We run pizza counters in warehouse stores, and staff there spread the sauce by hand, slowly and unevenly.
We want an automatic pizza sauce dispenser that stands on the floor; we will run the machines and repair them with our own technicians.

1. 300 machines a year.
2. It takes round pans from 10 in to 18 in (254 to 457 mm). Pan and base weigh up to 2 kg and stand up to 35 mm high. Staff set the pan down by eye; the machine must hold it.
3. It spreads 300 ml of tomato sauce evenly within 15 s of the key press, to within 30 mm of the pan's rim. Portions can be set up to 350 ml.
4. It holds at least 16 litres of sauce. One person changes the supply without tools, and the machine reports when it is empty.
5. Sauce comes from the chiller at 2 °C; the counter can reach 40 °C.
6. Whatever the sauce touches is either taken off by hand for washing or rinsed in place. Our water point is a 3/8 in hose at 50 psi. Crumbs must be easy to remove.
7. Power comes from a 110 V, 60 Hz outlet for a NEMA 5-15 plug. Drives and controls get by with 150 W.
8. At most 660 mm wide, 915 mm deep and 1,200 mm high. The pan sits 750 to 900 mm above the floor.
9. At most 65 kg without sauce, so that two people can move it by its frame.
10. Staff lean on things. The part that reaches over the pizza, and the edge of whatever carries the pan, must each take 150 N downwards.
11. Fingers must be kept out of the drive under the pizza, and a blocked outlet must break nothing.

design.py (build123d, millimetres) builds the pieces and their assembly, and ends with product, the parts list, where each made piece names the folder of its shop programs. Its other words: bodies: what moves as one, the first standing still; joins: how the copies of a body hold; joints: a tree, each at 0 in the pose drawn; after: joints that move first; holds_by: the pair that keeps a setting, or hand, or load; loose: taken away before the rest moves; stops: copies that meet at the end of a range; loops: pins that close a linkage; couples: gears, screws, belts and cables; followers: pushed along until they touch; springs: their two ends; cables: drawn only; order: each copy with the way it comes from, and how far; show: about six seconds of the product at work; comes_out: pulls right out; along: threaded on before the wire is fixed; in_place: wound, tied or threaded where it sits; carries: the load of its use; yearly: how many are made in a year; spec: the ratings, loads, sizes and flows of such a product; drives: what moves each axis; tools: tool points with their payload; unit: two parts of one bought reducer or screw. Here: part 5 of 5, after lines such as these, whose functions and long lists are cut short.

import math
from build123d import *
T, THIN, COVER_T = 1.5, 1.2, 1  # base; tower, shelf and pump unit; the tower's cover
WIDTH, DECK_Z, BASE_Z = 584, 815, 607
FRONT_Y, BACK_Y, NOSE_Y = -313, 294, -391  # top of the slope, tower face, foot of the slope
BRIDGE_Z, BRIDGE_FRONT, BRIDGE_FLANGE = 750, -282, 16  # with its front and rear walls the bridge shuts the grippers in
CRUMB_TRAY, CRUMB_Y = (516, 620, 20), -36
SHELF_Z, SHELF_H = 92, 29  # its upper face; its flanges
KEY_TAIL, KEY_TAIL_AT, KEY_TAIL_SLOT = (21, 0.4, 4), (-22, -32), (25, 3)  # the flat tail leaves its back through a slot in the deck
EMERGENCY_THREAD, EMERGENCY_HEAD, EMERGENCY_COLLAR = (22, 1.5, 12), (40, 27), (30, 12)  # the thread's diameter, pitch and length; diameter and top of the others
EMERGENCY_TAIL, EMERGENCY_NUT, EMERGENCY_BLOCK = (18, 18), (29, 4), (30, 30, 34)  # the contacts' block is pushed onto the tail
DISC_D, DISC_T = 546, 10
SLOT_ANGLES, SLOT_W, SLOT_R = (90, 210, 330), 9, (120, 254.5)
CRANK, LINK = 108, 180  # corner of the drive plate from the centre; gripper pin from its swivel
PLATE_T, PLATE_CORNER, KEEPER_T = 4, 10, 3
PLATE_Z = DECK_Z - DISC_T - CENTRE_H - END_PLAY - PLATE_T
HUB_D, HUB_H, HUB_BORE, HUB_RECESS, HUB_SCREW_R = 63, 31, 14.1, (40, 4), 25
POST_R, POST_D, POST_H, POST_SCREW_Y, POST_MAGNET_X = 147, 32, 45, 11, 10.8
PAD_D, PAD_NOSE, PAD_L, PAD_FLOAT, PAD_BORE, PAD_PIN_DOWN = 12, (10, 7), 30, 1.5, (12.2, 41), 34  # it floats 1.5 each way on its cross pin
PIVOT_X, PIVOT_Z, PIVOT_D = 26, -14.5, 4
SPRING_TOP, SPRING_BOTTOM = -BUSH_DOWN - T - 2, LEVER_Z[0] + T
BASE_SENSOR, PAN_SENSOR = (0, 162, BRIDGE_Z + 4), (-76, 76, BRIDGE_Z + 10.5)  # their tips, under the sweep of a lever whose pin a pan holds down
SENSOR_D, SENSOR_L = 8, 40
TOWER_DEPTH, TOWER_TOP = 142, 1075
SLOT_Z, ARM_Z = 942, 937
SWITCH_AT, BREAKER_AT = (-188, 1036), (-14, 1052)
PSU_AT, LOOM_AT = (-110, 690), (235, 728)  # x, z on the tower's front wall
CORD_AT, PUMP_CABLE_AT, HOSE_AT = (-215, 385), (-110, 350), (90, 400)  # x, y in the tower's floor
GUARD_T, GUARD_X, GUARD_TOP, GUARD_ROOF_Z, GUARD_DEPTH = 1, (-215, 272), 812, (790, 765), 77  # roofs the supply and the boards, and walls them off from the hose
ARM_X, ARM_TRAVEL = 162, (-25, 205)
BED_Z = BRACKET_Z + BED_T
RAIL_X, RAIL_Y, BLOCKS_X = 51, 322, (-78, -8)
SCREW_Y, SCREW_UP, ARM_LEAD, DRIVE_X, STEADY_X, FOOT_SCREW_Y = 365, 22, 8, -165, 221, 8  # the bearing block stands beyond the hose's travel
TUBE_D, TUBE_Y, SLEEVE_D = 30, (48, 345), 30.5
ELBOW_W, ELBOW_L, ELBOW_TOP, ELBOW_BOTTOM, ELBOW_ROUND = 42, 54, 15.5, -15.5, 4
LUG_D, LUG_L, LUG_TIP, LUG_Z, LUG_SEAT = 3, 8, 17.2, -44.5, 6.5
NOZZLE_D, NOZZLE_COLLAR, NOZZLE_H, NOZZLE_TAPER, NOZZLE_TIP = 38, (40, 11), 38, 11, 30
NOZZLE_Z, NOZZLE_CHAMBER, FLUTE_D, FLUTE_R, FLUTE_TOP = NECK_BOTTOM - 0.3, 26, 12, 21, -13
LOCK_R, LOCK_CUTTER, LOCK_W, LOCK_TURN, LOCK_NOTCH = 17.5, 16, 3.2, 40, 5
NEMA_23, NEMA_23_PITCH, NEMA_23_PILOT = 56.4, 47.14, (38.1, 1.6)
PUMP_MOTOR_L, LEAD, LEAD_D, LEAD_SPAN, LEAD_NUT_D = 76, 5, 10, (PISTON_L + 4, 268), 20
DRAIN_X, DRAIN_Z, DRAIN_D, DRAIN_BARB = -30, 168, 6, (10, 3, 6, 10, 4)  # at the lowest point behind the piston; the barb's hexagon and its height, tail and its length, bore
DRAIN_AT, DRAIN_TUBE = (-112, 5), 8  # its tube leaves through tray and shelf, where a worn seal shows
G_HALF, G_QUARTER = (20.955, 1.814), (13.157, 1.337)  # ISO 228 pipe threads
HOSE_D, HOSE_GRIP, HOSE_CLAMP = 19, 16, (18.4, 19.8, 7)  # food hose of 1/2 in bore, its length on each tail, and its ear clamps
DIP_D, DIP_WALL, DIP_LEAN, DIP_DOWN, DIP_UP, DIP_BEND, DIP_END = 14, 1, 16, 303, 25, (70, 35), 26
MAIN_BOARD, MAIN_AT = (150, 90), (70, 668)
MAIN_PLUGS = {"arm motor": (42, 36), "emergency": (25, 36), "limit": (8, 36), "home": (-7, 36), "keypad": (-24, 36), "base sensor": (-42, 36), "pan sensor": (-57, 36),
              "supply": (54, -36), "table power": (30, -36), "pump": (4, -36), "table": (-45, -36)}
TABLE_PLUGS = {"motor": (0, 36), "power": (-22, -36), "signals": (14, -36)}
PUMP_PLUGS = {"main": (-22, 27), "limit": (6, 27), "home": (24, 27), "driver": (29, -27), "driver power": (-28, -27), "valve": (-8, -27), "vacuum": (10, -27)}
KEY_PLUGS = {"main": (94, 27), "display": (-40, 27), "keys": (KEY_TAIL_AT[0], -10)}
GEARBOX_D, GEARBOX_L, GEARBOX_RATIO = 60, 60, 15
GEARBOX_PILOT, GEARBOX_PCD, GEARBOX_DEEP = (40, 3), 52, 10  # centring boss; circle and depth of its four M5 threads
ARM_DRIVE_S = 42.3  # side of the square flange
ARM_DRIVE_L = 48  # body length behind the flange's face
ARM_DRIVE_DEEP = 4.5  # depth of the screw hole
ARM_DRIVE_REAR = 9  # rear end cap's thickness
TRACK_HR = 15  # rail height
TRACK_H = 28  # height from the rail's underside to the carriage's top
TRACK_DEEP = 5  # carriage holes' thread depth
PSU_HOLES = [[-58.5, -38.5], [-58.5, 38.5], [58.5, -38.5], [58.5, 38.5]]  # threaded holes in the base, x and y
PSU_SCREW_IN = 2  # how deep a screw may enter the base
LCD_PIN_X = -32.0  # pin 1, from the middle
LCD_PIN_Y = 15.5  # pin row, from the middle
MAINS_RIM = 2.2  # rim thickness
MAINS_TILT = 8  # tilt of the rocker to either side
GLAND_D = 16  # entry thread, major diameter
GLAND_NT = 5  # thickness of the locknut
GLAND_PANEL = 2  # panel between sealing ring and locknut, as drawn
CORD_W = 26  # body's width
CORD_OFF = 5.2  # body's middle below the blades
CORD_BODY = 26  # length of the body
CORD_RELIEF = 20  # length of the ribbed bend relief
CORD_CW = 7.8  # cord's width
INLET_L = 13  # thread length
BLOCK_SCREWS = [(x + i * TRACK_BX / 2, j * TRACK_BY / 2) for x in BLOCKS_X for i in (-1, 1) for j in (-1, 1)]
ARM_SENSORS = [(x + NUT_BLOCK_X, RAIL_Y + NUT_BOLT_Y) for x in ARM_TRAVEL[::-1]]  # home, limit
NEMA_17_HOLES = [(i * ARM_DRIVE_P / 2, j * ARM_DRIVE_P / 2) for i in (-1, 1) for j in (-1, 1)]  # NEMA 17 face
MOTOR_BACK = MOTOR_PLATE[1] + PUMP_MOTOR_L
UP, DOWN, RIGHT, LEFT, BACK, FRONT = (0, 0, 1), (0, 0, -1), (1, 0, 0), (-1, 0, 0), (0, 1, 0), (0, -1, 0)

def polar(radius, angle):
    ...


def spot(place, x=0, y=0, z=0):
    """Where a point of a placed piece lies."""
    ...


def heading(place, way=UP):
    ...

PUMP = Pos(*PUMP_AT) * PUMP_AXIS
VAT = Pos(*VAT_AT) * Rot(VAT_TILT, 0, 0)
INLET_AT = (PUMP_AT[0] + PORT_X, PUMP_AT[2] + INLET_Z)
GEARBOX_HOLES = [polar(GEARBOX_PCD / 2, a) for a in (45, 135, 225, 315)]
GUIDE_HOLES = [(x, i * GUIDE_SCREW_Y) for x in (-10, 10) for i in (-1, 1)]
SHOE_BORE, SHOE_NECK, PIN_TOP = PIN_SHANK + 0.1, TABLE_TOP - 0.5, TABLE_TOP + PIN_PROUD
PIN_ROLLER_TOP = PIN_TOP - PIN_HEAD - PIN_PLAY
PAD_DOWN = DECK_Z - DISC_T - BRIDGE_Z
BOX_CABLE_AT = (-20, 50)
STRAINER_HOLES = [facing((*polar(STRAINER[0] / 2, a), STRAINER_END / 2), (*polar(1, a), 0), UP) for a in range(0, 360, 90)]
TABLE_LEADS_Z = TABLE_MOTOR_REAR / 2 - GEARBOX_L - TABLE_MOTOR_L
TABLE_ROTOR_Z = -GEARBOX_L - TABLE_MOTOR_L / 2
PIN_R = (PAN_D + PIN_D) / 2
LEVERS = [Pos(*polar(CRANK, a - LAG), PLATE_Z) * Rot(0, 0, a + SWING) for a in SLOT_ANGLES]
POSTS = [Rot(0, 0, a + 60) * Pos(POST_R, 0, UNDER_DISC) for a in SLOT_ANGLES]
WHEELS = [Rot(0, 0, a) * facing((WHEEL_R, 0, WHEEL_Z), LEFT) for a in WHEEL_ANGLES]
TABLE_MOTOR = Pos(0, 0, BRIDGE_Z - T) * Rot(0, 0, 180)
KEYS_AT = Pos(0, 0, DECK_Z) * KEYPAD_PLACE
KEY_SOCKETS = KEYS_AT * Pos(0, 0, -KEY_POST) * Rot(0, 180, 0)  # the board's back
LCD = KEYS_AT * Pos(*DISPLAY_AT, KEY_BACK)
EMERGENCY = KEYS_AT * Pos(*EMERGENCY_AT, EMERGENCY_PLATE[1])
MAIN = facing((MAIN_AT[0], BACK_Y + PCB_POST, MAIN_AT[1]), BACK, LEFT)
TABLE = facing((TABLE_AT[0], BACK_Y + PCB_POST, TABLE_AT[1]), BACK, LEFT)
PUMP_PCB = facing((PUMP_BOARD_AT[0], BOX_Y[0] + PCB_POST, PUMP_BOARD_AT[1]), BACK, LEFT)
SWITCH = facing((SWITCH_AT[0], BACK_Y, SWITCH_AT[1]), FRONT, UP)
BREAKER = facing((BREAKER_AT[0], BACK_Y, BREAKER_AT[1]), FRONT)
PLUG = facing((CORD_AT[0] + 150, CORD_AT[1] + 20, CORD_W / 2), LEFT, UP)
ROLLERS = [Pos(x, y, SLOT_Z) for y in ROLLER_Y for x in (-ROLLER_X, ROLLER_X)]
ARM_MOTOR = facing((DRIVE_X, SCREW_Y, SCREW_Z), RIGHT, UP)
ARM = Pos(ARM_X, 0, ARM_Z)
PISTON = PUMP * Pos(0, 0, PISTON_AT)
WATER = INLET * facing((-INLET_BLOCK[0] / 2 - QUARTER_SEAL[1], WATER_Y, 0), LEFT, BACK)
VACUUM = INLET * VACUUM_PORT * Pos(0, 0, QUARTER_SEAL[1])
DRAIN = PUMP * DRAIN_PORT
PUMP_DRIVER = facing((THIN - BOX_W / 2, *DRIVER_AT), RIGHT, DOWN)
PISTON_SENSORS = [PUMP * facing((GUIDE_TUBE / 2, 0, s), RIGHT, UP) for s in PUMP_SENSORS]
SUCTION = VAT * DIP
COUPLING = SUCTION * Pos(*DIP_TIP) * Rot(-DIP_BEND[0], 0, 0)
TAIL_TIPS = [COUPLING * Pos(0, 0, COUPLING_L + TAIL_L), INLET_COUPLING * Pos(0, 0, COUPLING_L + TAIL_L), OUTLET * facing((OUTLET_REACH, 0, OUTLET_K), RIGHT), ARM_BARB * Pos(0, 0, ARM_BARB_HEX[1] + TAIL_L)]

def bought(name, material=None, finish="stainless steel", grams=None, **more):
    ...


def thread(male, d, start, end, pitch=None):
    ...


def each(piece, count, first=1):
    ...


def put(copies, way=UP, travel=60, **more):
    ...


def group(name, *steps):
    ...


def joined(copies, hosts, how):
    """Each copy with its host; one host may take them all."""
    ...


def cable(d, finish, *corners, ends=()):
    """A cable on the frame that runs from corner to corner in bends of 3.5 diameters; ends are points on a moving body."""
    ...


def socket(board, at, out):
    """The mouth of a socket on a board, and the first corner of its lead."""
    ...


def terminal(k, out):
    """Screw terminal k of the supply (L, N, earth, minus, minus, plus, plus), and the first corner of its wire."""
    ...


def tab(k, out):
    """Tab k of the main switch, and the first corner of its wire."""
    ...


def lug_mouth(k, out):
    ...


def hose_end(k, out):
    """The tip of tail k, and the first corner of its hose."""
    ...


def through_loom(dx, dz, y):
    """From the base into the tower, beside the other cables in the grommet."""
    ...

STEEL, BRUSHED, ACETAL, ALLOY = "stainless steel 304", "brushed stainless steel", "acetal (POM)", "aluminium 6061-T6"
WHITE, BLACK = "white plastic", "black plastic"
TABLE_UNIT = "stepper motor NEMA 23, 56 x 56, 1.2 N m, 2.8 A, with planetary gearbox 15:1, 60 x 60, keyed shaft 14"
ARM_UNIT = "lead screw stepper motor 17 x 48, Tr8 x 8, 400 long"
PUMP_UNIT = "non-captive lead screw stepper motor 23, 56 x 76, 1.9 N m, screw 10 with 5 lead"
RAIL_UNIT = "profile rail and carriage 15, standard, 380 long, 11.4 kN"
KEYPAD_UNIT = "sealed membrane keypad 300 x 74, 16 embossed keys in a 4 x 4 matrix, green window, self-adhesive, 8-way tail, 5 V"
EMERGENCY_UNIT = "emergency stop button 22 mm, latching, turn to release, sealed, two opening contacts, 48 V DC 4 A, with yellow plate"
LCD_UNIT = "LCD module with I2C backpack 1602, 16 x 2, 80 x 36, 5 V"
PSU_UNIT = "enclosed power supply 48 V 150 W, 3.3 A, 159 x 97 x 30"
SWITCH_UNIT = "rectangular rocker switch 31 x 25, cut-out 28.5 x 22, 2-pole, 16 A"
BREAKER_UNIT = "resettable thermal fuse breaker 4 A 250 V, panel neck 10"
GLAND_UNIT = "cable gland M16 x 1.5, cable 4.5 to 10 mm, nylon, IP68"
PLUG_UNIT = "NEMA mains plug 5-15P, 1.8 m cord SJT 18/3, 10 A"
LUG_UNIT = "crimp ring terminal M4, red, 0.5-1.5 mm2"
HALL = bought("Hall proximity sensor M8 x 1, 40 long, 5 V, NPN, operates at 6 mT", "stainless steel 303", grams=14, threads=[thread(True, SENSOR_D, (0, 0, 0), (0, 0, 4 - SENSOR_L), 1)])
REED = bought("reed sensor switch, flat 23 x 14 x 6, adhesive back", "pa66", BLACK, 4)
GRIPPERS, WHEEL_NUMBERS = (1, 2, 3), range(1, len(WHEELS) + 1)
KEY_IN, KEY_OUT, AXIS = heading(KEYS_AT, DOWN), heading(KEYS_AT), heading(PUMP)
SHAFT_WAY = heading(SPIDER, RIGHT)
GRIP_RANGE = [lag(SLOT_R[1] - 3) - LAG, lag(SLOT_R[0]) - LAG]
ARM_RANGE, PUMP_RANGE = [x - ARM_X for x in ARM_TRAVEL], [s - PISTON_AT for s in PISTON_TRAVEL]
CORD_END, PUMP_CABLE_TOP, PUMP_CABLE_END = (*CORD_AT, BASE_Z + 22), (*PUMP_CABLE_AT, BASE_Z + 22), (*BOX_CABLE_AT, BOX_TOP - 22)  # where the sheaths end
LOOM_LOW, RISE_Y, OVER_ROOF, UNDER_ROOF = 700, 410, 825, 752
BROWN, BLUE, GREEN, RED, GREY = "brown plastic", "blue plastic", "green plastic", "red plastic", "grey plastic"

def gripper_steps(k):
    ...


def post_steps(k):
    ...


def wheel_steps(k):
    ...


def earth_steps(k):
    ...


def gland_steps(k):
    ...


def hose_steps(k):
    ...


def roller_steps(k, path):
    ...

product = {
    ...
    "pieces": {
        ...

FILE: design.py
        # Clinch nuts, studs and standoffs are of the hardened grade that is sold for stainless sheet.
        **{piece: bought(name) for name, pieces in {
            "CLINCH M4": ["Tower cover nut", "Face nut", "Pump cover nut"], "CLINCH M5": ["Tower nut", "Bed nut"], "CLINCH M6": ["Tray nut", "Base nut", "Floor nut"],
            "STANDOFF M3x8": ["Keypad standoff"], "STANDOFF M3x10": ["Board standoff"], "STUD M4x12": ["Earth stud", "Driver stud"],
            "ISO4762 M3x10": ["Nut flange screw, thread lock"], "ISO4762 M3x12": ["Arm motor screw, thread lock"], "ISO4762 M4x8": ["Carriage screw, thread lock"], "ISO4762 M4x10": ["Guide screw, thread lock"], "ISO4762 M4x12": ["Ramp screw, thread lock", "Wheel block screw, thread lock"], "ISO4762 M4x16": ["Rail screw", "Nut block screw, thread lock", "Block screw"],
            "ISO4762 M4x50": ["Stop screw", "Post screw, thread lock"], "ISO4762 M5x10": ["Locating screw, thread lock"], "ISO4762 M5x12": ["Pump motor screw, thread lock"], "ISO4762 M5x14": ["Bed screw", "Table motor screw, thread lock"], "ISO4762 M5x16": ["Arm clamp screw, thread lock"],
            "ISO4762 M5x40": ["Pinch screw"], "ISO4762 M6x25": ["Tie rod screw, thread lock"], "ISO4762 M6x10": ["Stand bolt"], "ISO4762 M6x45": ["Inlet bolt"],
            "ISO7380 M4x6": ["Tower cover screw", "Pump cover screw", "Elbow screw, thread lock"], "ISO7380 M5x6": ["Tower screw"], "ISO7380 M5x10": ["Spindle screw, thread lock"], "ISO7380 M6x8": ["Tray screw, thread lock"], "ISO7380 M6x16": ["Pump screw, thread lock"],
            "ISO7045 M2x6": ["Display screw"], "ISO7045 M3x3": ["Supply screw"], "ISO7045 M3x6": ["Keypad screw", "Board screw"], "ISO10642 M4x20": ["Centre screw, thread lock"], "ISO10642 M4x35": ["Hub screw, thread lock"],
            "ISO4032 M2": ["Display nut"], "ISO4032 M4": ["Earth nut"], "ISO4035 M4": ["Swivel nut, thread lock"], "ISO4035 M8": ["Piston nut, thread lock"], "ISO4035 M8x1": ["Table sensor nut", "Arm sensor nut"],
            "ISO10511 M4": ["Earth lock nut", "Driver nut", "Gripper nut"], "BEARING 688": ["Screw bearing outer ring", "Screw bearing inner ring"], "ISO7089 M6": ["Stand washer", "Pump washer"],
            "DIN6799 2.3": ["Tail clip"], "DIN6799 3.2": ["Pivot clip", "Pad clip"], "DIN6799 5": ["Axle clip"], "DIN6799 6": ["Roller clip"], "ISO2338 3x26": ["Guide pin"], "ISO2338 3x10": ["Bed dowel"],
            "MAGNET 6x3": ["Post magnet", "Carriage magnet", "Guide magnet"], "MAGNET 6x6": ["Lever magnet"]}.items() for piece in pieces},
        "Strip screw": bought("ISO4762 M4x6", finish="blackened steel"),
        "End cap screw": bought("ISO4762 M4x8", finish="blackened steel"),
        "Disc insert": bought("INSERT M4x8", finish="brass"),
        "Elbow insert": bought("INSERT M4x5", finish="brass"),
        "Lock pin": bought("grooved pin ISO 8741 3 x 8, A2", STEEL, grams=0.5),
        "Rubber bumper": bought("FOOT 12x5", finish="black rubber"),
        "Strainer O-ring": bought("ORING 13.5x2", "rubber EPDM", "black rubber"),
        "Coupling O-ring": bought("ORING 12x1.5", "rubber EPDM", "black rubber"),
        "Nozzle O-ring": bought("ORING 18x2", "rubber EPDM", "black rubber"),
        "Barrel O-ring": bought("ORING 64x2", "rubber EPDM", "black rubber"),
        "Piston O-ring": bought("ORING 56x3.5", "rubber EPDM", "black rubber"),
        "Bullet foot": bought("adjustable bullet foot with a ribbed insert for 32 x 32 x 1.5 tube", STEEL, grams=110),
        "Shaft key": bought("parallel key DIN 6885 A 5 x 5 x 20", STEEL, grams=4),
        "Shaft seal": bought("rotary shaft seal 14 x 24 x 7, type A, nbr", "rubber", "black rubber", 5),
        "Table gearbox": bought(TABLE_UNIT, "steel", "blackened steel", 780, threads=[thread(False, 5, (x, y, 0), (x, y, -GEARBOX_DEEP)) for x, y in GEARBOX_HOLES]),
        "Table motor stator": bought(TABLE_UNIT, "laminated steel", "black paint", 480),
        "Table motor rotor": bought(TABLE_UNIT, "laminated steel", "ground steel", 220),
        "Table motor shaft": bought(TABLE_UNIT, "stainless steel 303", "ground steel", 110),
        "Table motor leads": bought(TABLE_UNIT, "copper wire in pvc", "red plastic", 0.6),
        "Arm motor caps": bought(ARM_UNIT, "die-cast aluminium", "aluminium", 54, threads=[thread(False, 3, (x, y, 0), (x, y, -ARM_DRIVE_DEEP)) for x, y in NEMA_17_HOLES]),
        "Arm motor stator": bought(ARM_UNIT, "laminated steel", "black paint", 310),
        "Arm lead screw": bought(ARM_UNIT, STEEL, "rolled steel", 131),
        "Arm screw nut": bought(ARM_UNIT, "brass", "brass", 14),
        "Pump motor stator": bought(PUMP_UNIT, "laminated steel", "black paint", 950, threads=[thread(False, 4, (x, y, PUMP_MOTOR_L), (x, y, PUMP_MOTOR_L - 9)) for x, y in GUIDE_HOLES]),
        "Pump motor rotor nut": bought(PUMP_UNIT, "bronze", "bronze", 140),
        "Lead screw": bought(PUMP_UNIT, "stainless steel 303", "rolled steel", 140, threads=[thread(True, 8, (0, 0, LEAD_SPAN[0]), (0, 0, LEAD_SPAN[0] - 20))]),
        "Profile rail": bought(RAIL_UNIT, "bearing steel", "ground steel", 550),
        "Rail carriage": bought(RAIL_UNIT, "bearing steel", "ground steel", 180, threads=[thread(False, 4, (x - BLOCKS_X[0], y, TRACK_H), (x - BLOCKS_X[0], y, TRACK_H - TRACK_DEEP)) for x, y in BLOCK_SCREWS[:4]]),
        "Keypad": bought(KEYPAD_UNIT, "PET", "#45454b plastic", 28),
        "Keypad window": bought(KEYPAD_UNIT, "PET", "#3f9b45 plastic", 1.5),
        "Emergency button": bought(EMERGENCY_UNIT, "pa66", "red plastic", 30, threads=[thread(True, EMERGENCY_THREAD[0], (0, 0, 0), (0, 0, -EMERGENCY_THREAD[2]), EMERGENCY_THREAD[1])]),
        "Emergency button plate": bought(EMERGENCY_UNIT, "pa66", "#f2c100 plastic", 3),
        "Emergency button nut": bought(EMERGENCY_UNIT, "pa66", BLACK, 3, threads=[thread(False, EMERGENCY_THREAD[0], (0, 0, 0), (0, 0, EMERGENCY_NUT[1]), EMERGENCY_THREAD[1])]),
        "Emergency contacts": bought(EMERGENCY_UNIT, "pa66", BLACK, 22),
        "Display board": bought(LCD_UNIT, "glass-filled epoxy board", "green", 9),
        "Display bezel": bought(LCD_UNIT, "mild steel", "black", 8),
        "Display screen": bought(LCD_UNIT, "glass and acrylic light guide", "green, lit", 15),
        "Display backpack": bought(LCD_UNIT, "epoxy board with parts", "black", 6),
        "Power supply": bought(PSU_UNIT, "aluminium", "aluminium", 480, threads=[thread(False, 3, (x, y, 0), (x, y, PSU_SCREW_IN)) for x, y in PSU_HOLES]),
        "Terminal cover": bought(PSU_UNIT, "pc", "clear", 2),
        "Main switch": bought(SWITCH_UNIT, "pa66", BLACK, 11),
        "Main switch rocker": bought(SWITCH_UNIT, "pa66", BLACK, 3.6),
        "Breaker": bought(BREAKER_UNIT, "pa66", BLACK, 14, threads=[thread(True, 10, (0, 0, 0), (0, 0, 6), 1)]),
        "Breaker nut": bought("knurled panel nut M10 x 1", "pa66", BLACK, 0.5, threads=[thread(False, 10, (0, 0, 0), (0, 0, 3), 1)]),
        "Tab receptacle": bought("fully insulated crimp receptacle 6.3 x 0.8, 0.5-1.5 mm2", "brass in a pa66 sleeve", "red plastic", 1),
        "Cord gland": bought(GLAND_UNIT, "pa6", "light grey", 3.3, threads=[thread(True, GLAND_D, (0, 0, 1), (0, 0, -7), 1.5)]),
        "Cord gland seal": bought(GLAND_UNIT, "rubber", "black", 1),
        "Cord gland cap": bought(GLAND_UNIT, "pa6", "light grey", 2.1),
        "Cord gland nut": bought(GLAND_UNIT, "pa6", "light grey", 1.3, threads=[thread(False, GLAND_D, (0, 0, -GLAND_PANEL), (0, 0, -GLAND_PANEL - GLAND_NT), 1.5)]),
        "Mains plug": bought(PLUG_UNIT, "pvc", "black", 20),
        "Mains plug blades": bought(PLUG_UNIT, "brass", "brass", 7),
        "Earth lug": bought(LUG_UNIT, "copper, tinned", "tin", 0.6),
        "Earth lug sleeve": bought(LUG_UNIT, "pvc", "red plastic", 0.1),
        "Loom grommet": bought("rubber grommet for a 25 mm hole, 25 x 19, 1.5 mm panel", "rubber", "black rubber", 3, flexible=True),
        "Hose grommet": bought("rubber grommet for a 25 mm hole, 25 x 19, 1.5 mm panel", "rubber", "black rubber", 3, flexible=True),
        "Riser grommet": bought("rubber grommet for a 35 mm hole, 35 x 28, 1.5 mm panel", "rubber", "black rubber", 5, flexible=True),
        "Table sensor": HALL,
        "Arm home sensor": HALL,
        "Arm limit sensor": HALL,
        "Piston home sensor": REED,
        "Piston limit sensor": REED,
        "Check valve": bought("duckbill check valve, food-grade silicone, flange 24", "silicone", "white rubber", 2),
        "Inlet plug": bought("quick coupling plug, 10 mm flow, thread G1/2, stainless", "stainless steel 316", grams=70, threads=[thread(True, G_HALF[0], (0, 0, -G_HALF[1]), (0, 0, -INLET_L), G_HALF[1])]),
        "Arm barb": bought("hose barb fitting G1/4, hose 13 mm, straight, stainless", "stainless steel 316", grams=25, threads=[thread(True, G_QUARTER[0], (0, 0, 0), (0, 0, -11), G_QUARTER[1])]),
        "Drain barb": bought("hose barb fitting M6 with sealant, hose 6 mm, straight, stainless", "stainless steel 316", grams=4, threads=[thread(True, 6, (0, 0, 0), (0, 0, -5))]),
        "Inlet seal": bought("bonded seal G 1/2, 21.54 x 28.58 x 2.49, stainless with an EPDM lip", "stainless steel 316", grams=4),
        "Port seal": bought("bonded seal G 1/4, 13.74 x 20.57 x 2.03, stainless with an EPDM lip", "stainless steel 316", grams=2),
        "Coupling plug": bought("quick coupling plug, 10 mm flow, weld end 14, stainless", "stainless steel 316", grams=15),
        "Coupling socket": bought("quick coupling socket with thumb latch, 10 mm flow, barb for hose 13 mm, food grade", "PPSU", WHITE, 12),
        "Hose end": bought("braided silicone food hose 13 x 19", "silicone", "clear", 3),
        "Hose clamp": bought("stepless ear hose clamp 17.8 to 21, band 7", STEEL, grams=3),
        "Outlet elbow": bought("swivel elbow G1/2 with captive seal, barb for hose 13 mm", "stainless steel 316", grams=115, threads=[thread(True, G_HALF[0], (0, 0, 0), (0, 0, -13), G_HALF[1])]),
        "Water solenoid valve": bought("water solenoid valve 48 V 6 W with strainer, 2 l/min flow regulator and backflow check, swivel G1/4, barb 3/8 in", "stainless steel 316", "dark grey", 150, threads=[thread(True, G_QUARTER[0], (0, 0, 0), (0, 0, -10), G_QUARTER[1])]),
        "Vacuum switch": bought("vacuum sensor switch G1/4 with flush diaphragm and nose seal, 5 V, closes at 0.1 bar of vacuum", "stainless steel 316", grams=60, threads=[thread(True, G_QUARTER[0], (0, 0, 0), (0, 0, -10), G_QUARTER[1])]),
        "Guide cap": bought("tube end cap, push-on, for square tube 30 x 30", "polyethylene", BLACK, 5),
        "Pump driver": bought("stepper driver module 20 to 80 V, 7 A, 118 x 75 x 34", "aluminium", "black paint", 280),
        "Vat": bought("round food storage tub, 18 litres", "PP", "#e8e6df plastic", 750),
        "Vat lid": bought("lid for a round food storage tub, 310, with a tube hole", "PP", "#e8e6df plastic", 160),
        "Pizza pan": bought("flat pizza pan, 440", "aluminium", "dark grey", 400, prop=True),
        "Dough": bought("pizza base", "dough", "#ecd9a2 matt", 750, prop=True),
        "Sauce": bought("tomato sauce, the first turns", "tomato sauce", "#9c1a1c plastic", 100, prop=True),
    },
    "bodies": {
        "frame": [],
        "table rotor": ["Table motor rotor-1"],
        "table shaft": ["Table motor shaft-1", "Shaft key-1"],
        "spider": ["Hub-1", "Drive plate-1", *each("Hub screw, thread lock", 4), *each("Swivel bush", 3)],
        "disc": ["Turntable disc-1", "Centre ring-1", "Retaining disc-1", *each("Disc insert", 15), *each("Centre screw, thread lock", 3), *each("Pad post", 3), *each("Post screw, thread lock", 6), *each("Post magnet", 3),
                 *each("Pad spring", 3), *each("Pad pin", 3), *each("Pad clip", 3), *each("Ramp", 3), *each("Ramp screw, thread lock", 6)],
        **{f"clevis {k}": [f"{piece}-{k}" for piece in ("Clevis", "Swivel pin", "Swivel nut, thread lock", "Tail clip", "Pivot pin", "Pivot clip", "Lever spring")] for k in GRIPPERS},
        **{f"lever {k}": [f"{piece}-{k}" for piece in ("Gripper lever", "Gripper shoe", "Gripper pin", "Gripper nut", "Lever magnet")] for k in GRIPPERS},
        **{f"pin roller {k}": [f"Pin roller-{k}"] for k in GRIPPERS},
        **{f"pad {k}": [f"Drag pad-{k}"] for k in GRIPPERS},
        **{f"wheel {k}": [f"Table wheel-{k}"] for k in WHEEL_NUMBERS},
        "pizza": ["Pizza pan-1", "Dough-1", "Sauce-1"],
        "arm": [*each("Rail carriage", 2), "Carriage plate-1", *each("Carriage screw, thread lock", 8), "Nut block-1", *each("Nut block screw, thread lock", 2), "Carriage magnet-1", "Arm screw nut-1", *each("Nut flange screw, thread lock", 4),
                "Arm clamp-1", *each("Arm clamp screw, thread lock", 2), "Pinch screw-1", "Locating screw, thread lock-1", "Arm tube-1", "Elbow-1", *each("Elbow insert", 2), *each("Elbow screw, thread lock", 2),
                "Arm barb-1", "Port seal-3", "Hose end-4", "Hose clamp-4", "Nozzle O-ring-1", *each("Lock pin", 2)],
        "nozzle": ["Nozzle-1", "Nozzle insert-1"],
        "arm rotor": ["Arm lead screw-1", "Screw bearing inner ring-1"],
        **{f"roller {k}": [f"Band roller-{k}"] for k in (1, 2, 3, 4)},
        "piston": ["Piston-1", "Piston O-ring-1", "Piston nut, thread lock-1", "Lead screw-1", "Guide block-1", "Guide pin-1", "Guide magnet-1"],
        "pump rotor": ["Pump motor rotor nut-1"],
        "rocker": ["Main switch rocker-1"],
        "tray": ["Crumb tray-1"],
    },

    # Welds are TIG, dressed and brushed again where they show.
    "joins": [
        *[[rails[k // 2], f"Leg-{k + 1}", "weld"] for rails in (["Top front rail-1", "Top rear rail-1"], each("Low cross rail", 2)) for k in range(4)],
        *[[f"{level} side rail-{k % 2 + 1}", f"Leg-{k + 1}", "weld"] for level in ("Top", "Low") for k in range(4)],
        *joined(each("Low cross rail", 2) + each("Low side rail", 2), "Shelf-1", "weld"),
        *joined(["Right side-1", "Left side-1", "Motor bridge-1"], "Deck-1", "weld"),
        *joined(each("Bridge rib", 2), "Motor bridge-1", "weld"),
        *joined(each("Tray guide", 2), ["Right side-1", "Left side-1"], "weld"),
        *joined(["Tower top-1", "Tower floor-1", "Left bed bracket-1", "Right bed bracket-1"], "Tower wrap-1", "weld"),
        *joined(["Pump tray-1", "Pump box top-1", *each("Brace", 2)], "Pump box-1", "weld"),
        *joined(each("Brace", 2), "Pump tray-1", "weld"),
        ["Guide tube-1", "Guide flange-1", "weld"],
        ["Coupling plug-1", "Suction tube-1", "weld"],
        *joined(each("Bullet foot", 4), each("Leg", 4), "press"),
        *joined(each("Tray nut", 4), "Pump tray-1", "press"),
        *joined(each("Floor nut", 2), "Tower floor-1", "press"),
        *joined(each("Base nut", 2) + each("Tower nut", 3, 4), "Right side-1", "press"),
        *joined(each("Base nut", 2, 3) + each("Tower nut", 3, 7), "Left side-1", "press"),
        *joined(each("Tower nut", 3) + each("Keypad standoff", 4), "Deck-1", "press"),
        *joined(each("Tower cover nut", 6) + each("Face nut", 8) + each("Board standoff", 8) + each("Earth stud", 2), "Tower wrap-1", "press"),
        *joined(each("Earth stud", 2, 4), ["Motor bridge-1", "Tower cover-1"], "press"),
        *joined(each("Tower cover nut", 2, 7), ["Tower top-1", "Tower floor-1"], "press"),
        *joined(each("Bed nut", 4), 2 * ["Left bed bracket-1"] + 2 * ["Right bed bracket-1"], "press"),
        *joined(each("Pump cover nut", 6) + each("Board standoff", 4, 9) + each("Driver stud", 2) + ["Earth stud-3"], "Pump box-1", "press"),
        *joined(each("Pump cover nut", 2, 7), ["Pump box top-1", "Pump tray-1"], "press"),
        *joined(each("Disc insert", 15) + each("Elbow insert", 2), 15 * ["Turntable disc-1"] + 2 * ["Elbow-1"], "press"),  # melted in with their knurls
        *joined(each("Pad post", 3), each("Post magnet", 3), "stake"),
        *joined(each("Swivel bush", 3), "Drive plate-1", "press"),
        *joined(each("Bed dowel", 5), "Actuator bed-1", "press"),
        *joined(each("Lock pin", 2) + ["Nozzle O-ring-1"], "Elbow-1", "press"),
        *joined(["Shaft key-1", "Shaft seal-1", "Screw bearing outer ring-1", "Guide pin-1", "Guide cap-1"], ["Table motor shaft-1", "Seal collar-1", "Bearing block-1", "Lead screw-1", "Guide tube-1"], "press"),
        ["Screw bearing inner ring-1", "Arm lead screw-1", "press"],  # a push fit on the screw's ground end, which it only steadies
        ["Check valve-1", "Pump head-1", "press"],  # stays in its seat until the inlet block squeezes its flange
        *joined(["Piston O-ring-1", *each("Coupling O-ring", 2)], ["Piston-1", "Coupling plug-1", "Inlet plug-1"], "press"),  # each is stretched into its groove
        *joined(["Strainer-1", "Suction tube-1"], "Strainer O-ring-1", "press"),  # the strainer pulls off by hand for washing
        ["Suction tube-1", "Vat lid-1", "press"],  # a push fit, down to the vat's floor
        ["Emergency contacts-1", "Emergency button-1", "press"],
        ["Keypad-1", "Deck-1", "glue"],
        *joined(each("Lever magnet", 3), each("Gripper lever", 3), "glue"),
        *joined(each("Rubber bumper", 2), each("Stop block", 2), "glue"),
        *joined(["Piston home sensor-1", "Piston limit sensor-1"], "Guide tube-1", "glue"),
        ["Carriage magnet-1", "Nut block-1", "glue"],
        ["Main switch-1", "Tower wrap-1", "snap"],
        ["Coupling socket-1", "Coupling plug-1", "snap"],  # unlatched by a thumb before the vat is drawn out
        ["Coupling socket-2", "Inlet plug-1", "snap"],  # and this one after it, when the hose is washed
        *joined(each("Tab receptacle", 6), 4 * ["Main switch-1"] + 2 * ["Breaker-1"], "press"),
        ["Arm clamp-1", "Arm tube-1", "clamp"],
        *joined(each("Hose end", 4), ["Coupling socket-1", "Coupling socket-2", "Outlet elbow-1", "Arm barb-1"], "press"),
        *joined(each("Hose clamp", 4), each("Hose end", 4), "clamp"),
        *joined(["Vat stand-1", "Vat-1", "Vat lid-1", "Dough-1", "Sauce-1"], ["Pump tray-1", "Vat stand-1", "Vat-1", "Pizza pan-1", "Dough-1"], "rests"),
    ],
    "joints": [
        {"name": "table", "type": "hinge", "on": "frame", "moves": "table shaft", "at": (0, 0, BRIDGE_Z - T), "axis": UP},
        {"name": "table motor", "type": "hinge", "on": "frame", "moves": "table rotor", "at": spot(TABLE_MOTOR, z=TABLE_ROTOR_Z), "axis": UP},
        {"name": "lift off", "type": "slide", "on": "table shaft", "moves": "spider", "at": (0, 0, PLATE_Z - HUB_H / 2), "axis": UP, "range": [0, 24], "comes_out": True},
        {"name": "grip", "type": "hinge", "on": "spider", "moves": "disc", "at": (0, 0, PLATE_Z + PLATE_T / 2), "axis": UP, "range": GRIP_RANGE, "after": {"load": 25}},
        *[{"name": f"swing {k}", "type": "hinge", "on": "spider", "moves": f"clevis {k}", "at": spot(p, z=PLATE_T / 2), "axis": UP} for k, p in zip(GRIPPERS, LEVERS)],
        *[{"name": f"tilt {k}", "type": "hinge", "on": f"clevis {k}", "moves": f"lever {k}", "at": spot(p, PIVOT_X, 0, PIVOT_Z), "axis": heading(p, BACK), "range": [0, 4.5]} for k, p in zip(GRIPPERS, LEVERS)],
        *[{"name": f"pin roller {k}", "type": "hinge", "on": f"lever {k}", "moves": f"pin roller {k}", "at": spot(p, LINK, 0, (SHOE_NECK + PIN_ROLLER_TOP) / 2), "axis": UP} for k, p in zip(GRIPPERS, LEVERS)],
        *[{"name": f"pad {k}", "type": "slide", "on": "disc", "moves": f"pad {k}", "at": spot(p, z=-PAD_PIN_DOWN), "axis": UP, "range": [-PAD_FLOAT, PAD_FLOAT], "after": {"lift off": 5}} for k, p in zip(GRIPPERS, POSTS)],
        *[{"name": f"wheel {k}", "type": "hinge", "on": "frame", "moves": f"wheel {k}", "at": spot(p), "axis": heading(p)} for k, p in zip(WHEEL_NUMBERS, WHEELS)],
        {"name": "load", "type": "slide", "on": "disc", "moves": "pizza", "at": (0, 0, DECK_Z), "axis": UP, "range": [0, 25], "comes_out": True},
        {"name": "arm", "type": "slide", "on": "frame", "moves": "arm", "at": (ARM_X + sum(BLOCKS_X) / 2, RAIL_Y, BED_Z + TRACK_HR), "axis": RIGHT, "range": ARM_RANGE},
        {"name": "twist lock", "type": "hinge", "on": "arm", "moves": "nozzle", "at": spot(ARM, z=LUG_Z), "axis": UP, "range": [-LOCK_TURN, 0], "holds_by": ["Nozzle O-ring-1", "Nozzle insert-1"]},
        {"name": "arm motor", "type": "hinge", "on": "frame", "moves": "arm rotor", "at": spot(ARM_MOTOR), "axis": RIGHT},
        *[{"name": f"roller {k}", "type": "hinge", "on": "frame", "moves": f"roller {k}", "at": spot(p), "axis": UP} for k, p in enumerate(ROLLERS, 1)],
        {"name": "pump", "type": "slide", "on": "frame", "moves": "piston", "at": spot(PISTON), "axis": AXIS, "range": PUMP_RANGE},
        {"name": "pump motor", "type": "hinge", "on": "frame", "moves": "pump rotor", "at": spot(PUMP, z=MOTOR_BACK - PUMP_MOTOR_L / 2), "axis": AXIS},
        {"name": "main switch", "type": "hinge", "on": "frame", "moves": "rocker", "at": spot(SWITCH, z=MAINS_RIM / 2), "axis": heading(SWITCH, BACK), "range": [0, 2 * MAINS_TILT], "holds_by": ["Main switch-1", "Main switch rocker-1"]},
        {"name": "crumb tray", "type": "slide", "on": "frame", "moves": "tray", "at": (0, CRUMB_Y, BASE_Z + T), "axis": FRONT, "range": [0, 660], "loose": True},
    ],
    "stops": [
        {"joint": "lift off", "at": 0, "between": ["Turntable disc-1", "Table wheel-1"]},
        {"joint": "arm", "at": ARM_RANGE[0], "between": ["Carriage plate-1", "Rubber bumper-1"]},
        {"joint": "arm", "at": ARM_RANGE[1], "between": ["Carriage plate-1", "Rubber bumper-2"]},
    ],
    "loops": [{"between": ["disc", f"lever {k}"], "type": "slot", "at": (*polar(PIN_R, a), DECK_Z - DISC_T / 2), "axis": UP, "along": (*polar(1, a), 0)} for k, a in zip(GRIPPERS, SLOT_ANGLES)],
    "followers": [*[{"joint": f"tilt {k}", "between": [f"Gripper shoe-{k}", f"Ramp-{k}"], "toward": -1} for k in GRIPPERS],
                  *[{"joint": f"pad {k}", "between": [f"Drag pad-{k}", "Motor bridge-1"], "toward": -1} for k in GRIPPERS]],
    "springs": [*[{"copy": f"Lever spring-{k}", "from": [f"clevis {k}", spot(p, z=SPRING_TOP)], "to": [f"lever {k}", spot(p, z=SPRING_BOTTOM)]} for k, p in zip(GRIPPERS, LEVERS)],
                *[{"copy": f"Pad spring-{k}", "from": ["disc", spot(p, z=PAD_BORE[1] - POST_H)], "to": [f"pad {k}", spot(p, z=PAD_L - PAD_DOWN)]} for k, p in zip(GRIPPERS, POSTS)]],
    "couples": [
        {"follows": "roller 1", "drive": "arm", "between": ["Band roller-1", "Arm tube-1"], "belt": "Shield band-1"},
        {"follows": "table motor", "drive": "table", "ratio": GEARBOX_RATIO, "between": ["Table motor rotor-1", "Table motor shaft-1"], "unit": True},
        {"follows": "arm motor", "drive": "arm", "ratio": -360 / ARM_LEAD, "between": ["Arm lead screw-1", "Arm screw nut-1"], "unit": True},
        {"follows": "pump motor", "drive": "pump", "ratio": -360 / LEAD, "between": ["Pump motor rotor nut-1", "Lead screw-1"], "unit": True},
    ],
    "drives": [
        # At 90 rpm the table's motor makes 1350 rpm and 0.37 N m, 4.5 N m after its gearbox; it sees 0.14 kg m2 / 15 / 15, 21 times its rotor.
        # It creeps until the sensors show that the disc has begun to turn, and then runs up in 1.3 s; a pulse that is missed stops the cycle.
        {"joint": "table", "by": ["Table motor stator-1", "Table motor rotor-1"], "rated": 3, "peak": 4.5, "speed": 540},  # run at 2.8 A a phase
        {"joint": "arm", "by": ["Arm motor stator-1", "Arm lead screw-1"], "rated": 70, "peak": 120, "speed": 80},  # run at 2 A a phase
        {"joint": "pump", "by": ["Pump motor stator-1", "Pump motor rotor nut-1"], "rated": 600, "peak": 900, "speed": 25},
    ],
    "tools": [{"on": "Nozzle-1", "at": spot(ARM, z=NOZZLE_Z - NOZZLE_H), "payload_kg": 0.1}, {"on": "Turntable disc-1", "at": (0, 0, DECK_Z), "payload_kg": 2}],
    "carries": [{"on": ["Turntable disc-1"], "newtons": 20}, {"on": ["Vat-1"], "newtons": 185}],  # a pizza on its pan; a full vat, 18 litres of sauce
    # Rails: 110 V AC, 2.5 A from the cord, through the breaker and both poles of the main switch, which cuts all drives, to the supply;
    # 48 V, 3.3 A from the supply to the main board, which leads it through the emergency button's two contacts, in series, before all else, and on to the table motor board and the pump board; 5 V, 0.5 A from a converter on each of these three boards; 12 V, 0.5 A for the gate drivers on the two that drive a motor.
    # Main board: arm motor (two MOSFET bridges, 2 A a phase), arm home and limit sensors, base and pan sensors, keypad and display (I2C), pump board (RS-485).
    # Table motor board: table motor (two MOSFET bridges for 3 A a phase), on step and direction from the main board.
    # Pump board: pump driver module (3 A a phase), water valve (MOSFET), vacuum switch, piston home and limit sensors. No axis has a brake or encoder.
    # Plugs: the pump link has five poles and the motors four; the water valve's is a JST XH and the vacuum switch's a PH.
    # Earth: the cord has a stud of its own in the tower; a second stud there earths the supply, the pump box, the base and the rear cover.
    # Water: the building's hose and shut-off valve end on the solenoid valve's barb. The valve opens only while the piston draws.
    # Sauce: drawing it closes the vacuum switch; a draw that leaves the switch open is air, and reports an empty vat.
    "cables": [
        cable(CORD_CW, "black rubber", spot(PLUG, 0, -CORD_OFF, CORD_BODY + CORD_RELIEF + 40), (CORD_AT[0], PLUG.position.Y - CORD_OFF, CORD_W / 2), (*CORD_AT, 200), CORD_END),  # mains cord
        cable(2.5, BROWN, CORD_END, (*CORD_AT, 700), (-150, RISE_Y, 800), (-150, RISE_Y, 1010), (BREAKER_AT[0] - 9, 370, BREAKER_AT[1]), spot(BREAKER, -9, 0, -THIN - 41)),  # live, to the breaker
        cable(2.5, BROWN, spot(BREAKER, 9, 0, -THIN - 41), spot(BREAKER, 9, 0, -90), *tab(2, 64)[::-1]),  # breaker to switch
        cable(2.5, BLUE, CORD_END, (*CORD_AT, 680), (-154, RISE_Y, 780), (-154, RISE_Y, 1000), *tab(3, 40)[::-1]),  # neutral, to the switch
        cable(2.5, BROWN, *tab(0, 30), (-158, RISE_Y, 995), (-158, RISE_Y, 810), (-230, 400, 750), (-230, 345, 700), *terminal(0, 32)[::-1]),  # switch to supply, live
        cable(2.5, BLUE, *tab(1, 30), (-162, RISE_Y, 995), (-162, RISE_Y, 810), (-234, 400, 750), (-234, 345, 710), *terminal(1, 26)[::-1]),  # switch to supply, neutral
        cable(2.5, GREEN, CORD_END, (*CORD_AT, 650), (-232, 345, 650), (-232, 325, 618), *lug_mouth(0, 15)[::-1]),  # earth, to its stud
        cable(2.5, GREEN, *lug_mouth(1, 25), (-215, 313, 695), *terminal(2, 22)[::-1]),  # earths the supply
        cable(2.5, GREEN, *lug_mouth(2, 25), (-150, 320, 760), (200, 320, 760), (LOOM_AT[0], 330, LOOM_AT[1]), (LOOM_AT[0], BACK_Y - 30, LOOM_AT[1]), (255, 235, 735), *lug_mouth(5, 25)[::-1]),  # earths the base
        cable(2.5, GREEN, *lug_mouth(3, 20), (-255, 360, 800), (-255, 390, 680), *lug_mouth(6, 50)[::-1]),  # earths the rear cover, with slack to set it aside
        cable(2.5, GREEN, *terminal(2, 14), (-203, 360, 668), (*PUMP_CABLE_AT, 655), PUMP_CABLE_TOP),  # to the pump cable's earth core
        cable(2.5, GREEN, PUMP_CABLE_END, (*BOX_CABLE_AT, 350), (-45, 68, 310), (-130, 68, 225), *lug_mouth(4, 12)[::-1]),  # earths the pump box
        cable(2.5, RED, *terminal(5, 12), (-201, 345, 696), (-30, 350, 660), *socket(MAIN, (MAIN_PLUGS["supply"][0] - 2, MAIN_PLUGS["supply"][1]), 34)[::-1]),  # 48 V, to pole 1 and the fuse
        cable(2.5, BLACK, *terminal(4, 12), (-201, 345, 687), (-30, 350, 652), *socket(MAIN, (MAIN_PLUGS["supply"][0] + 2, MAIN_PLUGS["supply"][1]), 30)[::-1]),  # 0 V, to pole 2
        cable(4.5, RED, *socket(MAIN, MAIN_PLUGS["table power"], 45), *socket(TABLE, TABLE_PLUGS["power"], 45)[::-1]),
        cable(4, GREY, *socket(MAIN, MAIN_PLUGS["table"], 25), *socket(TABLE, TABLE_PLUGS["signals"], 25)[::-1]),
        cable(5.5, BLACK, *[spot(TABLE_MOTOR, 0, -NEMA_23 / 2 - y, TABLE_LEADS_Z) for y in (12, 40)], (60, 110, 690), (LOOM_AT[0], 110, 690), *through_loom(0, -5, 350), *socket(TABLE, TABLE_PLUGS["motor"], 35)[::-1]),
        cable(4, BLACK, *[spot(ARM_MOTOR, 0, -ARM_DRIVE_S / 2 - y, 0.6 * ARM_DRIVE_REAR - ARM_DRIVE_L) for y in (0, 18)], (-222, 404, 735), (-150, 355, 735), (-20, 355, 735), *socket(MAIN, MAIN_PLUGS["arm motor"], 40)[::-1]),
        *[cable(3, GREY, (x, y, BED_Z + 0.5 - SENSOR_L), (x, y, OVER_ROOF), (end, y, OVER_ROOF), (end, y, UNDER_ROOF), (MAIN_AT[0] - MAIN_PLUGS[name][0], y, UNDER_ROOF), *socket(MAIN, MAIN_PLUGS[name], 25)[::-1])
          for (x, y), end, name in zip(ARM_SENSORS, (GUARD_X[1] + 9, GUARD_X[0] - 9), ("home", "limit"))],
        *[cable(3, GREY, (x, y, z - SENSOR_L), (x, y, LOOM_LOW), (LOOM_AT[0] + dx, y, LOOM_LOW), *through_loom(dx, 0, out), *socket(MAIN, MAIN_PLUGS[name], out - 314.6)[::-1])
          for (x, y, z), name, dx, out in ((BASE_SENSOR, "base sensor", 5.5, 360), (PAN_SENSOR, "pan sensor", -5.5, 355))],
        cable(4, GREY, *socket(KEY_SOCKETS, (-KEY_PLUGS["main"][0], KEY_PLUGS["main"][1]), 30), (150, -300, 720), (270, -250, 710), (270, 140, 705), *through_loom(0, 5, 365), *socket(MAIN, MAIN_PLUGS["keypad"], 50)[::-1]),
        cable(3.5, RED, *[spot(EMERGENCY, 0, 0, -EMERGENCY_THREAD[2] - EMERGENCY_BLOCK[2] - z) for z in (0, 20)], (275, -230, 720), (275, 220, 720),
              *[(LOOM_AT[0] + 5.2, y, LOOM_AT[1] + z) for y, z in ((278, 5), (325, 5), (350, 17))], *socket(MAIN, MAIN_PLUGS["emergency"], 35)[::-1]),  # 48 V, to the emergency button and back
        cable(KEY_TAIL[1], GREY, *[spot(KEYS_AT, *KEY_TAIL_AT, z) for z in (-KEY_TAIL[2], -28)], *socket(KEY_SOCKETS, (-KEY_PLUGS["keys"][0], KEY_PLUGS["keys"][1]), 9)[::-1]),  # the keypad's flat tail
        cable(3, GREY, *socket(KEY_SOCKETS, (-KEY_PLUGS["display"][0], KEY_PLUGS["display"][1]), 16), spot(LCD, -64, LCD_PIN_Y - 7.7, -26), spot(LCD, -55, LCD_PIN_Y - 7.7, -7), spot(LCD, LCD_PIN_X - 9.5, LCD_PIN_Y - 7.7, -7)),
        cable(5, BLACK, *socket(MAIN, MAIN_PLUGS["pump"], 48), (-40, 362, 645), (*PUMP_CABLE_AT, 654), PUMP_CABLE_TOP),
        cable(CORD_CW, "black rubber", PUMP_CABLE_TOP, (*PUMP_CABLE_AT, 460), (*BOX_CABLE_AT, 460), PUMP_CABLE_END),  # 48 V, RS-485 and earth to the pump unit, gripped by a gland at each end
        cable(5, BLACK, PUMP_CABLE_END, (*BOX_CABLE_AT, 350), (-31, 68, 300), *socket(PUMP_PCB, PUMP_PLUGS["main"], 70)[::-1]),
        cable(4, RED, *socket(PUMP_PCB, PUMP_PLUGS["driver power"], 59), (-110, 57, 170), spot(PUMP_DRIVER, 0, 35, 45), spot(PUMP_DRIVER, 0, 35, 24)),
        cable(3.5, GREY, *socket(PUMP_PCB, PUMP_PLUGS["driver"], 45), spot(PUMP_DRIVER, 26, 35, 45), spot(PUMP_DRIVER, 26, 35, 24)),
        cable(4.5, BLACK, spot(PUMP_DRIVER, -24, 35, 24), spot(PUMP_DRIVER, -24, 35, 50), spot(PUMP, -NEMA_23 / 2 - 22, 0, 205), spot(PUMP, -NEMA_23 / 2, 0, 205)),  # pump motor
        cable(3.5, BLACK, *socket(PUMP_PCB, PUMP_PLUGS["valve"], 40), spot(WATER, z=67)),
        cable(3, GREY, *socket(PUMP_PCB, PUMP_PLUGS["vacuum"], 20), (0, 18, 128), spot(VACUUM, z=52), spot(VACUUM, z=40)),
        cable(2.5, GREY, spot(PISTON_SENSORS[0], 0, -7, 3), spot(PISTON_SENSORS[0], 0, -47, 3), *socket(PUMP_PCB, PUMP_PLUGS["home"], 70)[::-1]),
        cable(2.5, GREY, spot(PISTON_SENSORS[1], -11.5, 0, 1.6), spot(PISTON_SENSORS[0], 22, 0, 1.6), spot(PISTON_SENSORS[0], 12, -47, 1.6), *socket(PUMP_PCB, PUMP_PLUGS["limit"], 70)[::-1]),
        cable(DRAIN_TUBE, "clear", *[spot(DRAIN, z=DRAIN_BARB[1] + DRAIN_BARB[3] + z) for z in (0, 30)], (*DRAIN_AT, 150), (*DRAIN_AT, SHELF_Z - 15)),  # drain tube
        cable(HOSE_D, "clear", *hose_end(0, 40), (45, 220, 530), (INLET_AT[0] - 60, 220, 260), *hose_end(1, 97)[::-1]),  # suction hose
        cable(HOSE_D, "clear", *hose_end(2, 145), (*HOSE_AT, TAIL_TIPS[2].position.Z), (*HOSE_AT, BASE_Z + 15),  # delivery hose: the grommet grips it, and 40 mm of slack bow sideways in the well behind the splash guard
              ends=[["arm", (ARM_X, TUBE_Y[1] + 62, ARM_Z - 62), UP], ["arm", (ARM_X, TUBE_Y[1], ARM_Z), FRONT], ["arm", hose_end(3, 0)[0], FRONT]]),
    ],
    "order": [
        put("Shelf-1"),
        put(each("Low cross rail", 2), UP, 40), put(each("Low side rail", 2), UP, 40), put(each("Leg", 4), UP, 100),
        put(["Top front rail-1", "Top rear rail-1"], UP, 30), put(each("Top side rail", 2), UP, 30), put(each("Bullet foot", 4), DOWN, 40),

        group("right side", put("Right side-1"), put(each("Base nut", 2), UP, 10), put(each("Tower nut", 3, 4), FRONT, 10), put("Tray guide-1", UP, 10)),
        group("left side", put("Left side-1"), put(each("Base nut", 2, 3), UP, 10), put(each("Tower nut", 3, 7), FRONT, 10), put("Tray guide-2", UP, 10)),
        group("key panel", put("Keypad board-1"), put(["Display board-1", "Display bezel-1", "Display screen-1", "Display backpack-1"], KEY_IN, 20), put(each("Display screw", 4), KEY_IN, 10), put(each("Display nut", 4), KEY_OUT, 10)),
        group("table motor", put(["Table gearbox-1", "Table motor stator-1", "Table motor rotor-1", "Table motor shaft-1", "Table motor leads-1"])),
        group("bridge", put("Motor bridge-1"), put("Earth stud-4", UP, 15), put(each("Bridge rib", 2), DOWN, 10)),
        group("base", put("Deck-1"), put(each("Tower nut", 3), FRONT, 10), put(each("Keypad standoff", 4), KEY_OUT, 12), {"put": ["@bridge"], "path": [(0, -3, 0), (0, 0, -70)]}, put("@right side", RIGHT), put("@left side", LEFT), *earth_steps(4),
              {"put": ["@key panel"], "path": [Vector(KEY_IN) * 30, (0, 0, -160)]}, put(each("Keypad screw", 4), KEY_IN, 10), put(["Keypad-1", "Keypad window-1"], KEY_OUT, 10),
              put("Emergency button plate-1", KEY_OUT, 10), put("Emergency button-1", KEY_OUT, 30), put("Emergency button nut-1", KEY_IN, 25), put("Emergency contacts-1", KEY_IN, 10),
              put("Seal collar-1", UP, 70), put("@table motor", DOWN, 190), put(each("Table motor screw, thread lock", 4), UP, 70), put("Shaft seal-1", UP, 60), put("Shaft key-1", SHAFT_WAY, 10),
              put(each("Table sensor nut", 2, 3), DOWN, 10), put(each("Table sensor", 2), DOWN, 50), put(each("Table sensor nut", 2), UP, 20),
              *[step for k in WHEEL_NUMBERS for step in wheel_steps(k)]),

        group("actuator", put("Actuator bed-1"), put(each("Bed dowel", 5), UP, 15), put("Profile rail-1"), put(each("Rail screw", 7)), put("Rail carriage-2", RIGHT, 130), put("Rail carriage-1", LEFT, 270),
              put(["Arm home sensor-1", "Arm limit sensor-1"], DOWN, 20), put(each("Arm sensor nut", 2), DOWN, 40),
              group("nut block", put("Nut block-1"), put("Carriage magnet-1", DOWN, 10), put("Arm screw nut-1", RIGHT, 20), put(each("Nut flange screw, thread lock", 4), RIGHT, 15)),
              group("bearing block", put("Bearing block-1"), put(["Screw bearing outer ring-1", "Screw bearing inner ring-1"], RIGHT, 10)),
              group("arm drive", put(["Arm motor caps-1", "Arm motor stator-1", "Arm lead screw-1"]), put("Arm motor bracket-1", RIGHT, 410), put(each("Arm motor screw, thread lock", 4), RIGHT, 20),
                    put("@nut block", RIGHT, 150), put("@bearing block", RIGHT, 20)),
              put("@arm drive"), put(each("Block screw", 4), DOWN, 25), put("Carriage plate-1"), put(each("Carriage screw, thread lock", 8) + each("Nut block screw, thread lock", 2)),
              put("Arm clamp-1"), put(each("Arm clamp screw, thread lock", 2)), put(each("Stop block", 2)), put(each("Stop screw", 4)), put(each("Rubber bumper", 2), UP, 20)),
        group("tower top", put("Tower top-1"), put("Tower cover nut-7", FRONT, 10)),
        group("tower floor", put("Tower floor-1"), put("Tower cover nut-8", FRONT, 10), put(each("Floor nut", 2), UP, 10)),
        group("left bracket", put("Left bed bracket-1"), put(each("Bed nut", 2), DOWN, 10)),
        group("right bracket", put("Right bed bracket-1"), put(each("Bed nut", 2, 3), DOWN, 10)),
        group("tower", put("Tower wrap-1"), put(each("Tower cover nut", 6), FRONT, 10), put(each("Face nut", 8), BACK, 10), put(each("Board standoff", 8), FRONT, 15), put(each("Earth stud", 2), FRONT, 15),
              put("@left bracket", UP, 230), put("@right bracket", UP, 230), put("@tower top", UP, 30), put("@tower floor", DOWN, 30),
              put(["Power supply-1", "Terminal cover-1"], BACK, 150), put(each("Supply screw", 4), FRONT, 10), {"put": ["Main board-1", "Table motor board-1"], "path": [(0, 20, 0), (0, 0, 10), (0, 130, 0)]}, put(each("Board screw", 8), BACK, 15),
              *earth_steps(1), *earth_steps(2),
              put(["Main switch-1", "Main switch rocker-1"], FRONT, 40), {"put": ["Breaker-1"], "path": [(0, 20, 0), (0, 0, -20), (0, 130, 0)]}, put("Breaker nut-1", FRONT, 15), put(each("Tab receptacle", 6), BACK, 15),
              *gland_steps(1), *gland_steps(2), put("Loom grommet-1", FRONT, 10), put("Hose grommet-1", DOWN, 10),
              *roller_steps(1, [(0, 40, 0), (80, 0, 0), (0, 120, 0)]), *roller_steps(2, [(0, 40, 0), (-80, 0, 0), (0, 120, 0)]),
              put("@actuator", BACK, 150), put(each("Bed screw", 4), UP, 20),
              *roller_steps(3, [(60, 0, 0), (0, 40, 0)]), *roller_steps(4, [(-60, 0, 0), (0, 40, 0)]), {"put": ["Shield band-1"], "in_place": "threaded"},
              put(["Upper face strip-1", "Lower face strip-1", *each("Strip end cap", 2)], FRONT, 10), put(each("Strip screw", 4) + each("End cap screw", 4), FRONT, 15)),
        put("@base", UP, 30), put(each("Stand washer", 4), DOWN, 35), put(each("Stand bolt", 4), DOWN, 45),
        put("@tower", BACK, 40),
        *[{"put": each("Tower screw", 3, first), "path": [(0, 100, 0), (inward, 0, 15), (0, 50, 0)]} for first, inward in ((4, -15), (7, 15))],
        {"put": ["Splash guard-1"], "path": [(0, 0, 20), (0, 150, 0)]}, put(each("Tower screw", 3), BACK, 150),
        put(each("Stand washer", 2, 5), DOWN, 35), put(each("Stand bolt", 2, 5), DOWN, 45),
        group("arm", put("Elbow-1"), put("Lock pin-1", LEFT, 10), put("Lock pin-2", RIGHT, 10), put(each("Elbow insert", 2) + ["Nozzle O-ring-1"], DOWN, 10),
              put("Port seal-3", BACK, 10), put("Arm barb-1", BACK, 20), *hose_steps(4), put("Arm tube-1", BACK, 80), put(each("Elbow screw, thread lock", 2), DOWN, 10)),
        put("@arm", FRONT, 70), put("Locating screw, thread lock-1", LEFT, 15), put("Pinch screw-1", LEFT, 45),

        group("piston", put(["Pump motor stator-1", "Pump motor rotor nut-1", "Lead screw-1"]), put("Motor plate-1", -Vector(AXIS), 100), put(each("Pump motor screw, thread lock", 4), AXIS, 80), put("Drain barb-1", heading(DRAIN), 10),
              put("Piston nut, thread lock-1", -Vector(AXIS), 25), put("Piston-1", -Vector(AXIS), 25), put("Piston O-ring-1", -Vector(AXIS), 20),
              put("Guide block-1", AXIS, 25), put("Guide pin-1", BACK, 30), put("Guide magnet-1", heading(PUMP, RIGHT), 10)),
        group("guide", put("Guide flange-1"), put("Guide tube-1", AXIS, 10), put("Guide cap-1", AXIS, 20), put(["Piston home sensor-1", "Piston limit sensor-1"], heading(PUMP, RIGHT), 10)),
        group("inlet", put("Inlet block-1"), put("Inlet seal-1", BACK, 10), put("Inlet plug-1", BACK, 20), put("Coupling O-ring-2", BACK, 10), put(each("Port seal", 2), LEFT, 10), put("Vacuum switch-1", LEFT, 30), put("Water solenoid valve-1", LEFT, 15)),
        group("pump", put("Pump head-1"), put("Check valve-1", DOWN, 25),
              put("Barrel O-ring-1", AXIS, 15), put("Pump barrel-1", AXIS, 15), put(each("Tie rod", 4), AXIS, 25), put("@piston", AXIS, 100), put(each("Tie rod screw, thread lock", 4), AXIS, 110),
              put("@guide", AXIS, 130), put(each("Guide screw, thread lock", 4), AXIS, 20), put("Check valve-2", UP, 25)),
        group("pump tray", put("Pump tray-1"), put(each("Tray nut", 4), UP, 10), put("Pump cover nut-8", FRONT, 10)),
        group("box top", put("Pump box top-1"), put("Pump cover nut-7", FRONT, 10)),
        group("pump unit", put("Pump box-1"), put(each("Pump cover nut", 6), FRONT, 10), put(each("Board standoff", 4, 9) + ["Earth stud-3"], FRONT, 15), put(each("Driver stud", 2), LEFT, 15),
              put("@box top", UP, 30), put("@pump tray", DOWN, 30), put("Brace-1", LEFT, 10), put("Brace-2", RIGHT, 10),
              put("Pump board-1", BACK, 110), put(each("Board screw", 4, 9), BACK, 110), {"put": ["Pump driver-1"], "path": [(25, 0, 0), (0, 100, 0)]}, put(each("Driver nut", 2), RIGHT, 15),
              *earth_steps(3), *gland_steps(3),
              put("@pump", BACK, 110), put(each("Pump washer", 4), FRONT, 10), put(each("Pump screw, thread lock", 4), FRONT, 20),
              {"put": ["@inlet"], "path": [(0, 0, -0.5), (0, 110, 0)]}, put(each("Inlet bolt", 2), DOWN, 75),
              put("Riser grommet-1", UP, 10), put("Outlet riser-1", UP, 190), put("Outlet elbow-1", UP, 20), put("Pump cover-1", BACK, 45), put(each("Pump cover screw", 8), BACK, 12),
              *hose_steps(3)),
        {"put": ["@pump unit"], "path": [(0, 0, 35), (58, 0, 0), (0, -520, 0)]}, put(each("Tray screw, thread lock", 4), DOWN, 15),
        group("rear cover", put("Tower cover-1"), put("Earth stud-5", BACK, 15), *earth_steps(5)),
        put("@rear cover", BACK, 20), put(each("Tower cover screw", 8), BACK, 12),

        group("grippers", put("Drive plate-1"), *gripper_steps(1), *gripper_steps(2), *gripper_steps(3)),
        group("turntable", put("Turntable disc-1"), put(each("Disc insert", 15), DOWN, 12), put(each("Ramp", 3), DOWN, 20), put(each("Ramp screw, thread lock", 6), DOWN, 25), *post_steps(1), *post_steps(2), *post_steps(3),
              put("Centre ring-1", DOWN, 20), put("@grippers", DOWN, 80), put("Retaining disc-1", DOWN, 20), put(each("Centre screw, thread lock", 3), DOWN, 25), put("Hub-1", DOWN, 20), put(each("Hub screw, thread lock", 4), DOWN, 35)),
        {"put": ["@turntable"], "path": [(0, 0, 66), (0, -600, 0)]},
        group("nozzle", put("Nozzle-1"), put("Nozzle insert-1", UP, 30)),
        put("@nozzle", DOWN, 15, turn={"at": spot(ARM), "axis": UP, "angle": -LOCK_TURN}),
        put("Crumb tray-1", FRONT, 680), {"put": ["Vat stand-1"], "path": [(0, 0, 30), (0, -360, 0)]},
        group("bent tube", put("Suction tube-1"), put("Coupling plug-1", heading(COUPLING), 10), put("Coupling O-ring-1", heading(COUPLING), 10)),
        group("strainer", put("Strainer-1"), put("Strainer O-ring-1", heading(SUCTION), 10)),
        group("dip tube", put("Vat lid-1"), put("@bent tube", heading(SUCTION), 315), put("@strainer", heading(SUCTION, DOWN), 20)),
        group("vat", put("Vat-1"), put("@dip tube", heading(VAT), 335)),
        {"put": ["@vat"], "path": [Vector(heading(VAT)) * 10, (0, -380, 0)]},
        group("coupling", put("Coupling socket-1"), *hose_steps(1)), put("@coupling", heading(COUPLING), 20),
        group("pump coupling", put("Coupling socket-2"), *hose_steps(2)), {"put": ["@pump coupling"], "path": [(0, 20, 0), (0, 0, 30), (0, 350, 0)]},  # over the low rear rail
        {"put": ["Pizza pan-1"], "path": [(0, 0, 15), (0, -600, 0)]}, {"put": ["Dough-1"], "path": [(0, 0, 12), (0, -600, 0)]}, put("Sauce-1", UP, 20),
        put(["Mains plug-1", "Mains plug blades-1"], BACK, 40),
    ],
    "show": [
        {"move": {"arm": -42, "pump": -27, "table": -1180}, "seconds": 2.2, "steady": True},  # lays the spiral, from the rim to the middle
        {"move": {"arm": -92, "pump": -49, "table": -2090}, "seconds": 1.7, "steady": True},
        {"move": {"arm": -152, "pump": -60, "table": -2950}, "seconds": 1.6, "steady": True},
        {"move": {"arm": 0, "pump": 0, "table": -3600}, "seconds": 2.5, "steady": True},  # the table runs down, the arm returns and the pump refills
    ],
    "spec": {"grams": 51320, "size": [WIDTH, None, TOWER_TOP], "volts": 110, "watts": 150, "celsius": [2, 40], "ambient": 40,
             "loads": [{"in": "Pump barrel-1", "bar": 3}, {"on": "Elbow-1", "newtons": 150, "way": DOWN, "at": spot(ARM, z=ELBOW_TOP)}],  # the pump stalled on a blocked nozzle; a hand on the arm
             "flows": [{"of": "tomato sauce", "bar": 0.5, "in": spot(SUCTION * Pos(0, 0, -DIP_DOWN) * STRAINER_HOLES[0], z=-2), "out": spot(TAIL_TIPS[0], z=-2), "bore": 6},
                       {"of": "tomato sauce", "bar": 3, "in": spot(TAIL_TIPS[1], z=-2), "out": spot(TAIL_TIPS[2], z=-2), "bore": 2},
                       {"of": "tomato sauce", "bar": 1, "in": spot(TAIL_TIPS[3], z=-2), "out": spot(ARM, z=NOZZLE_Z - NOZZLE_H + 2), "bore": 6}]},
}
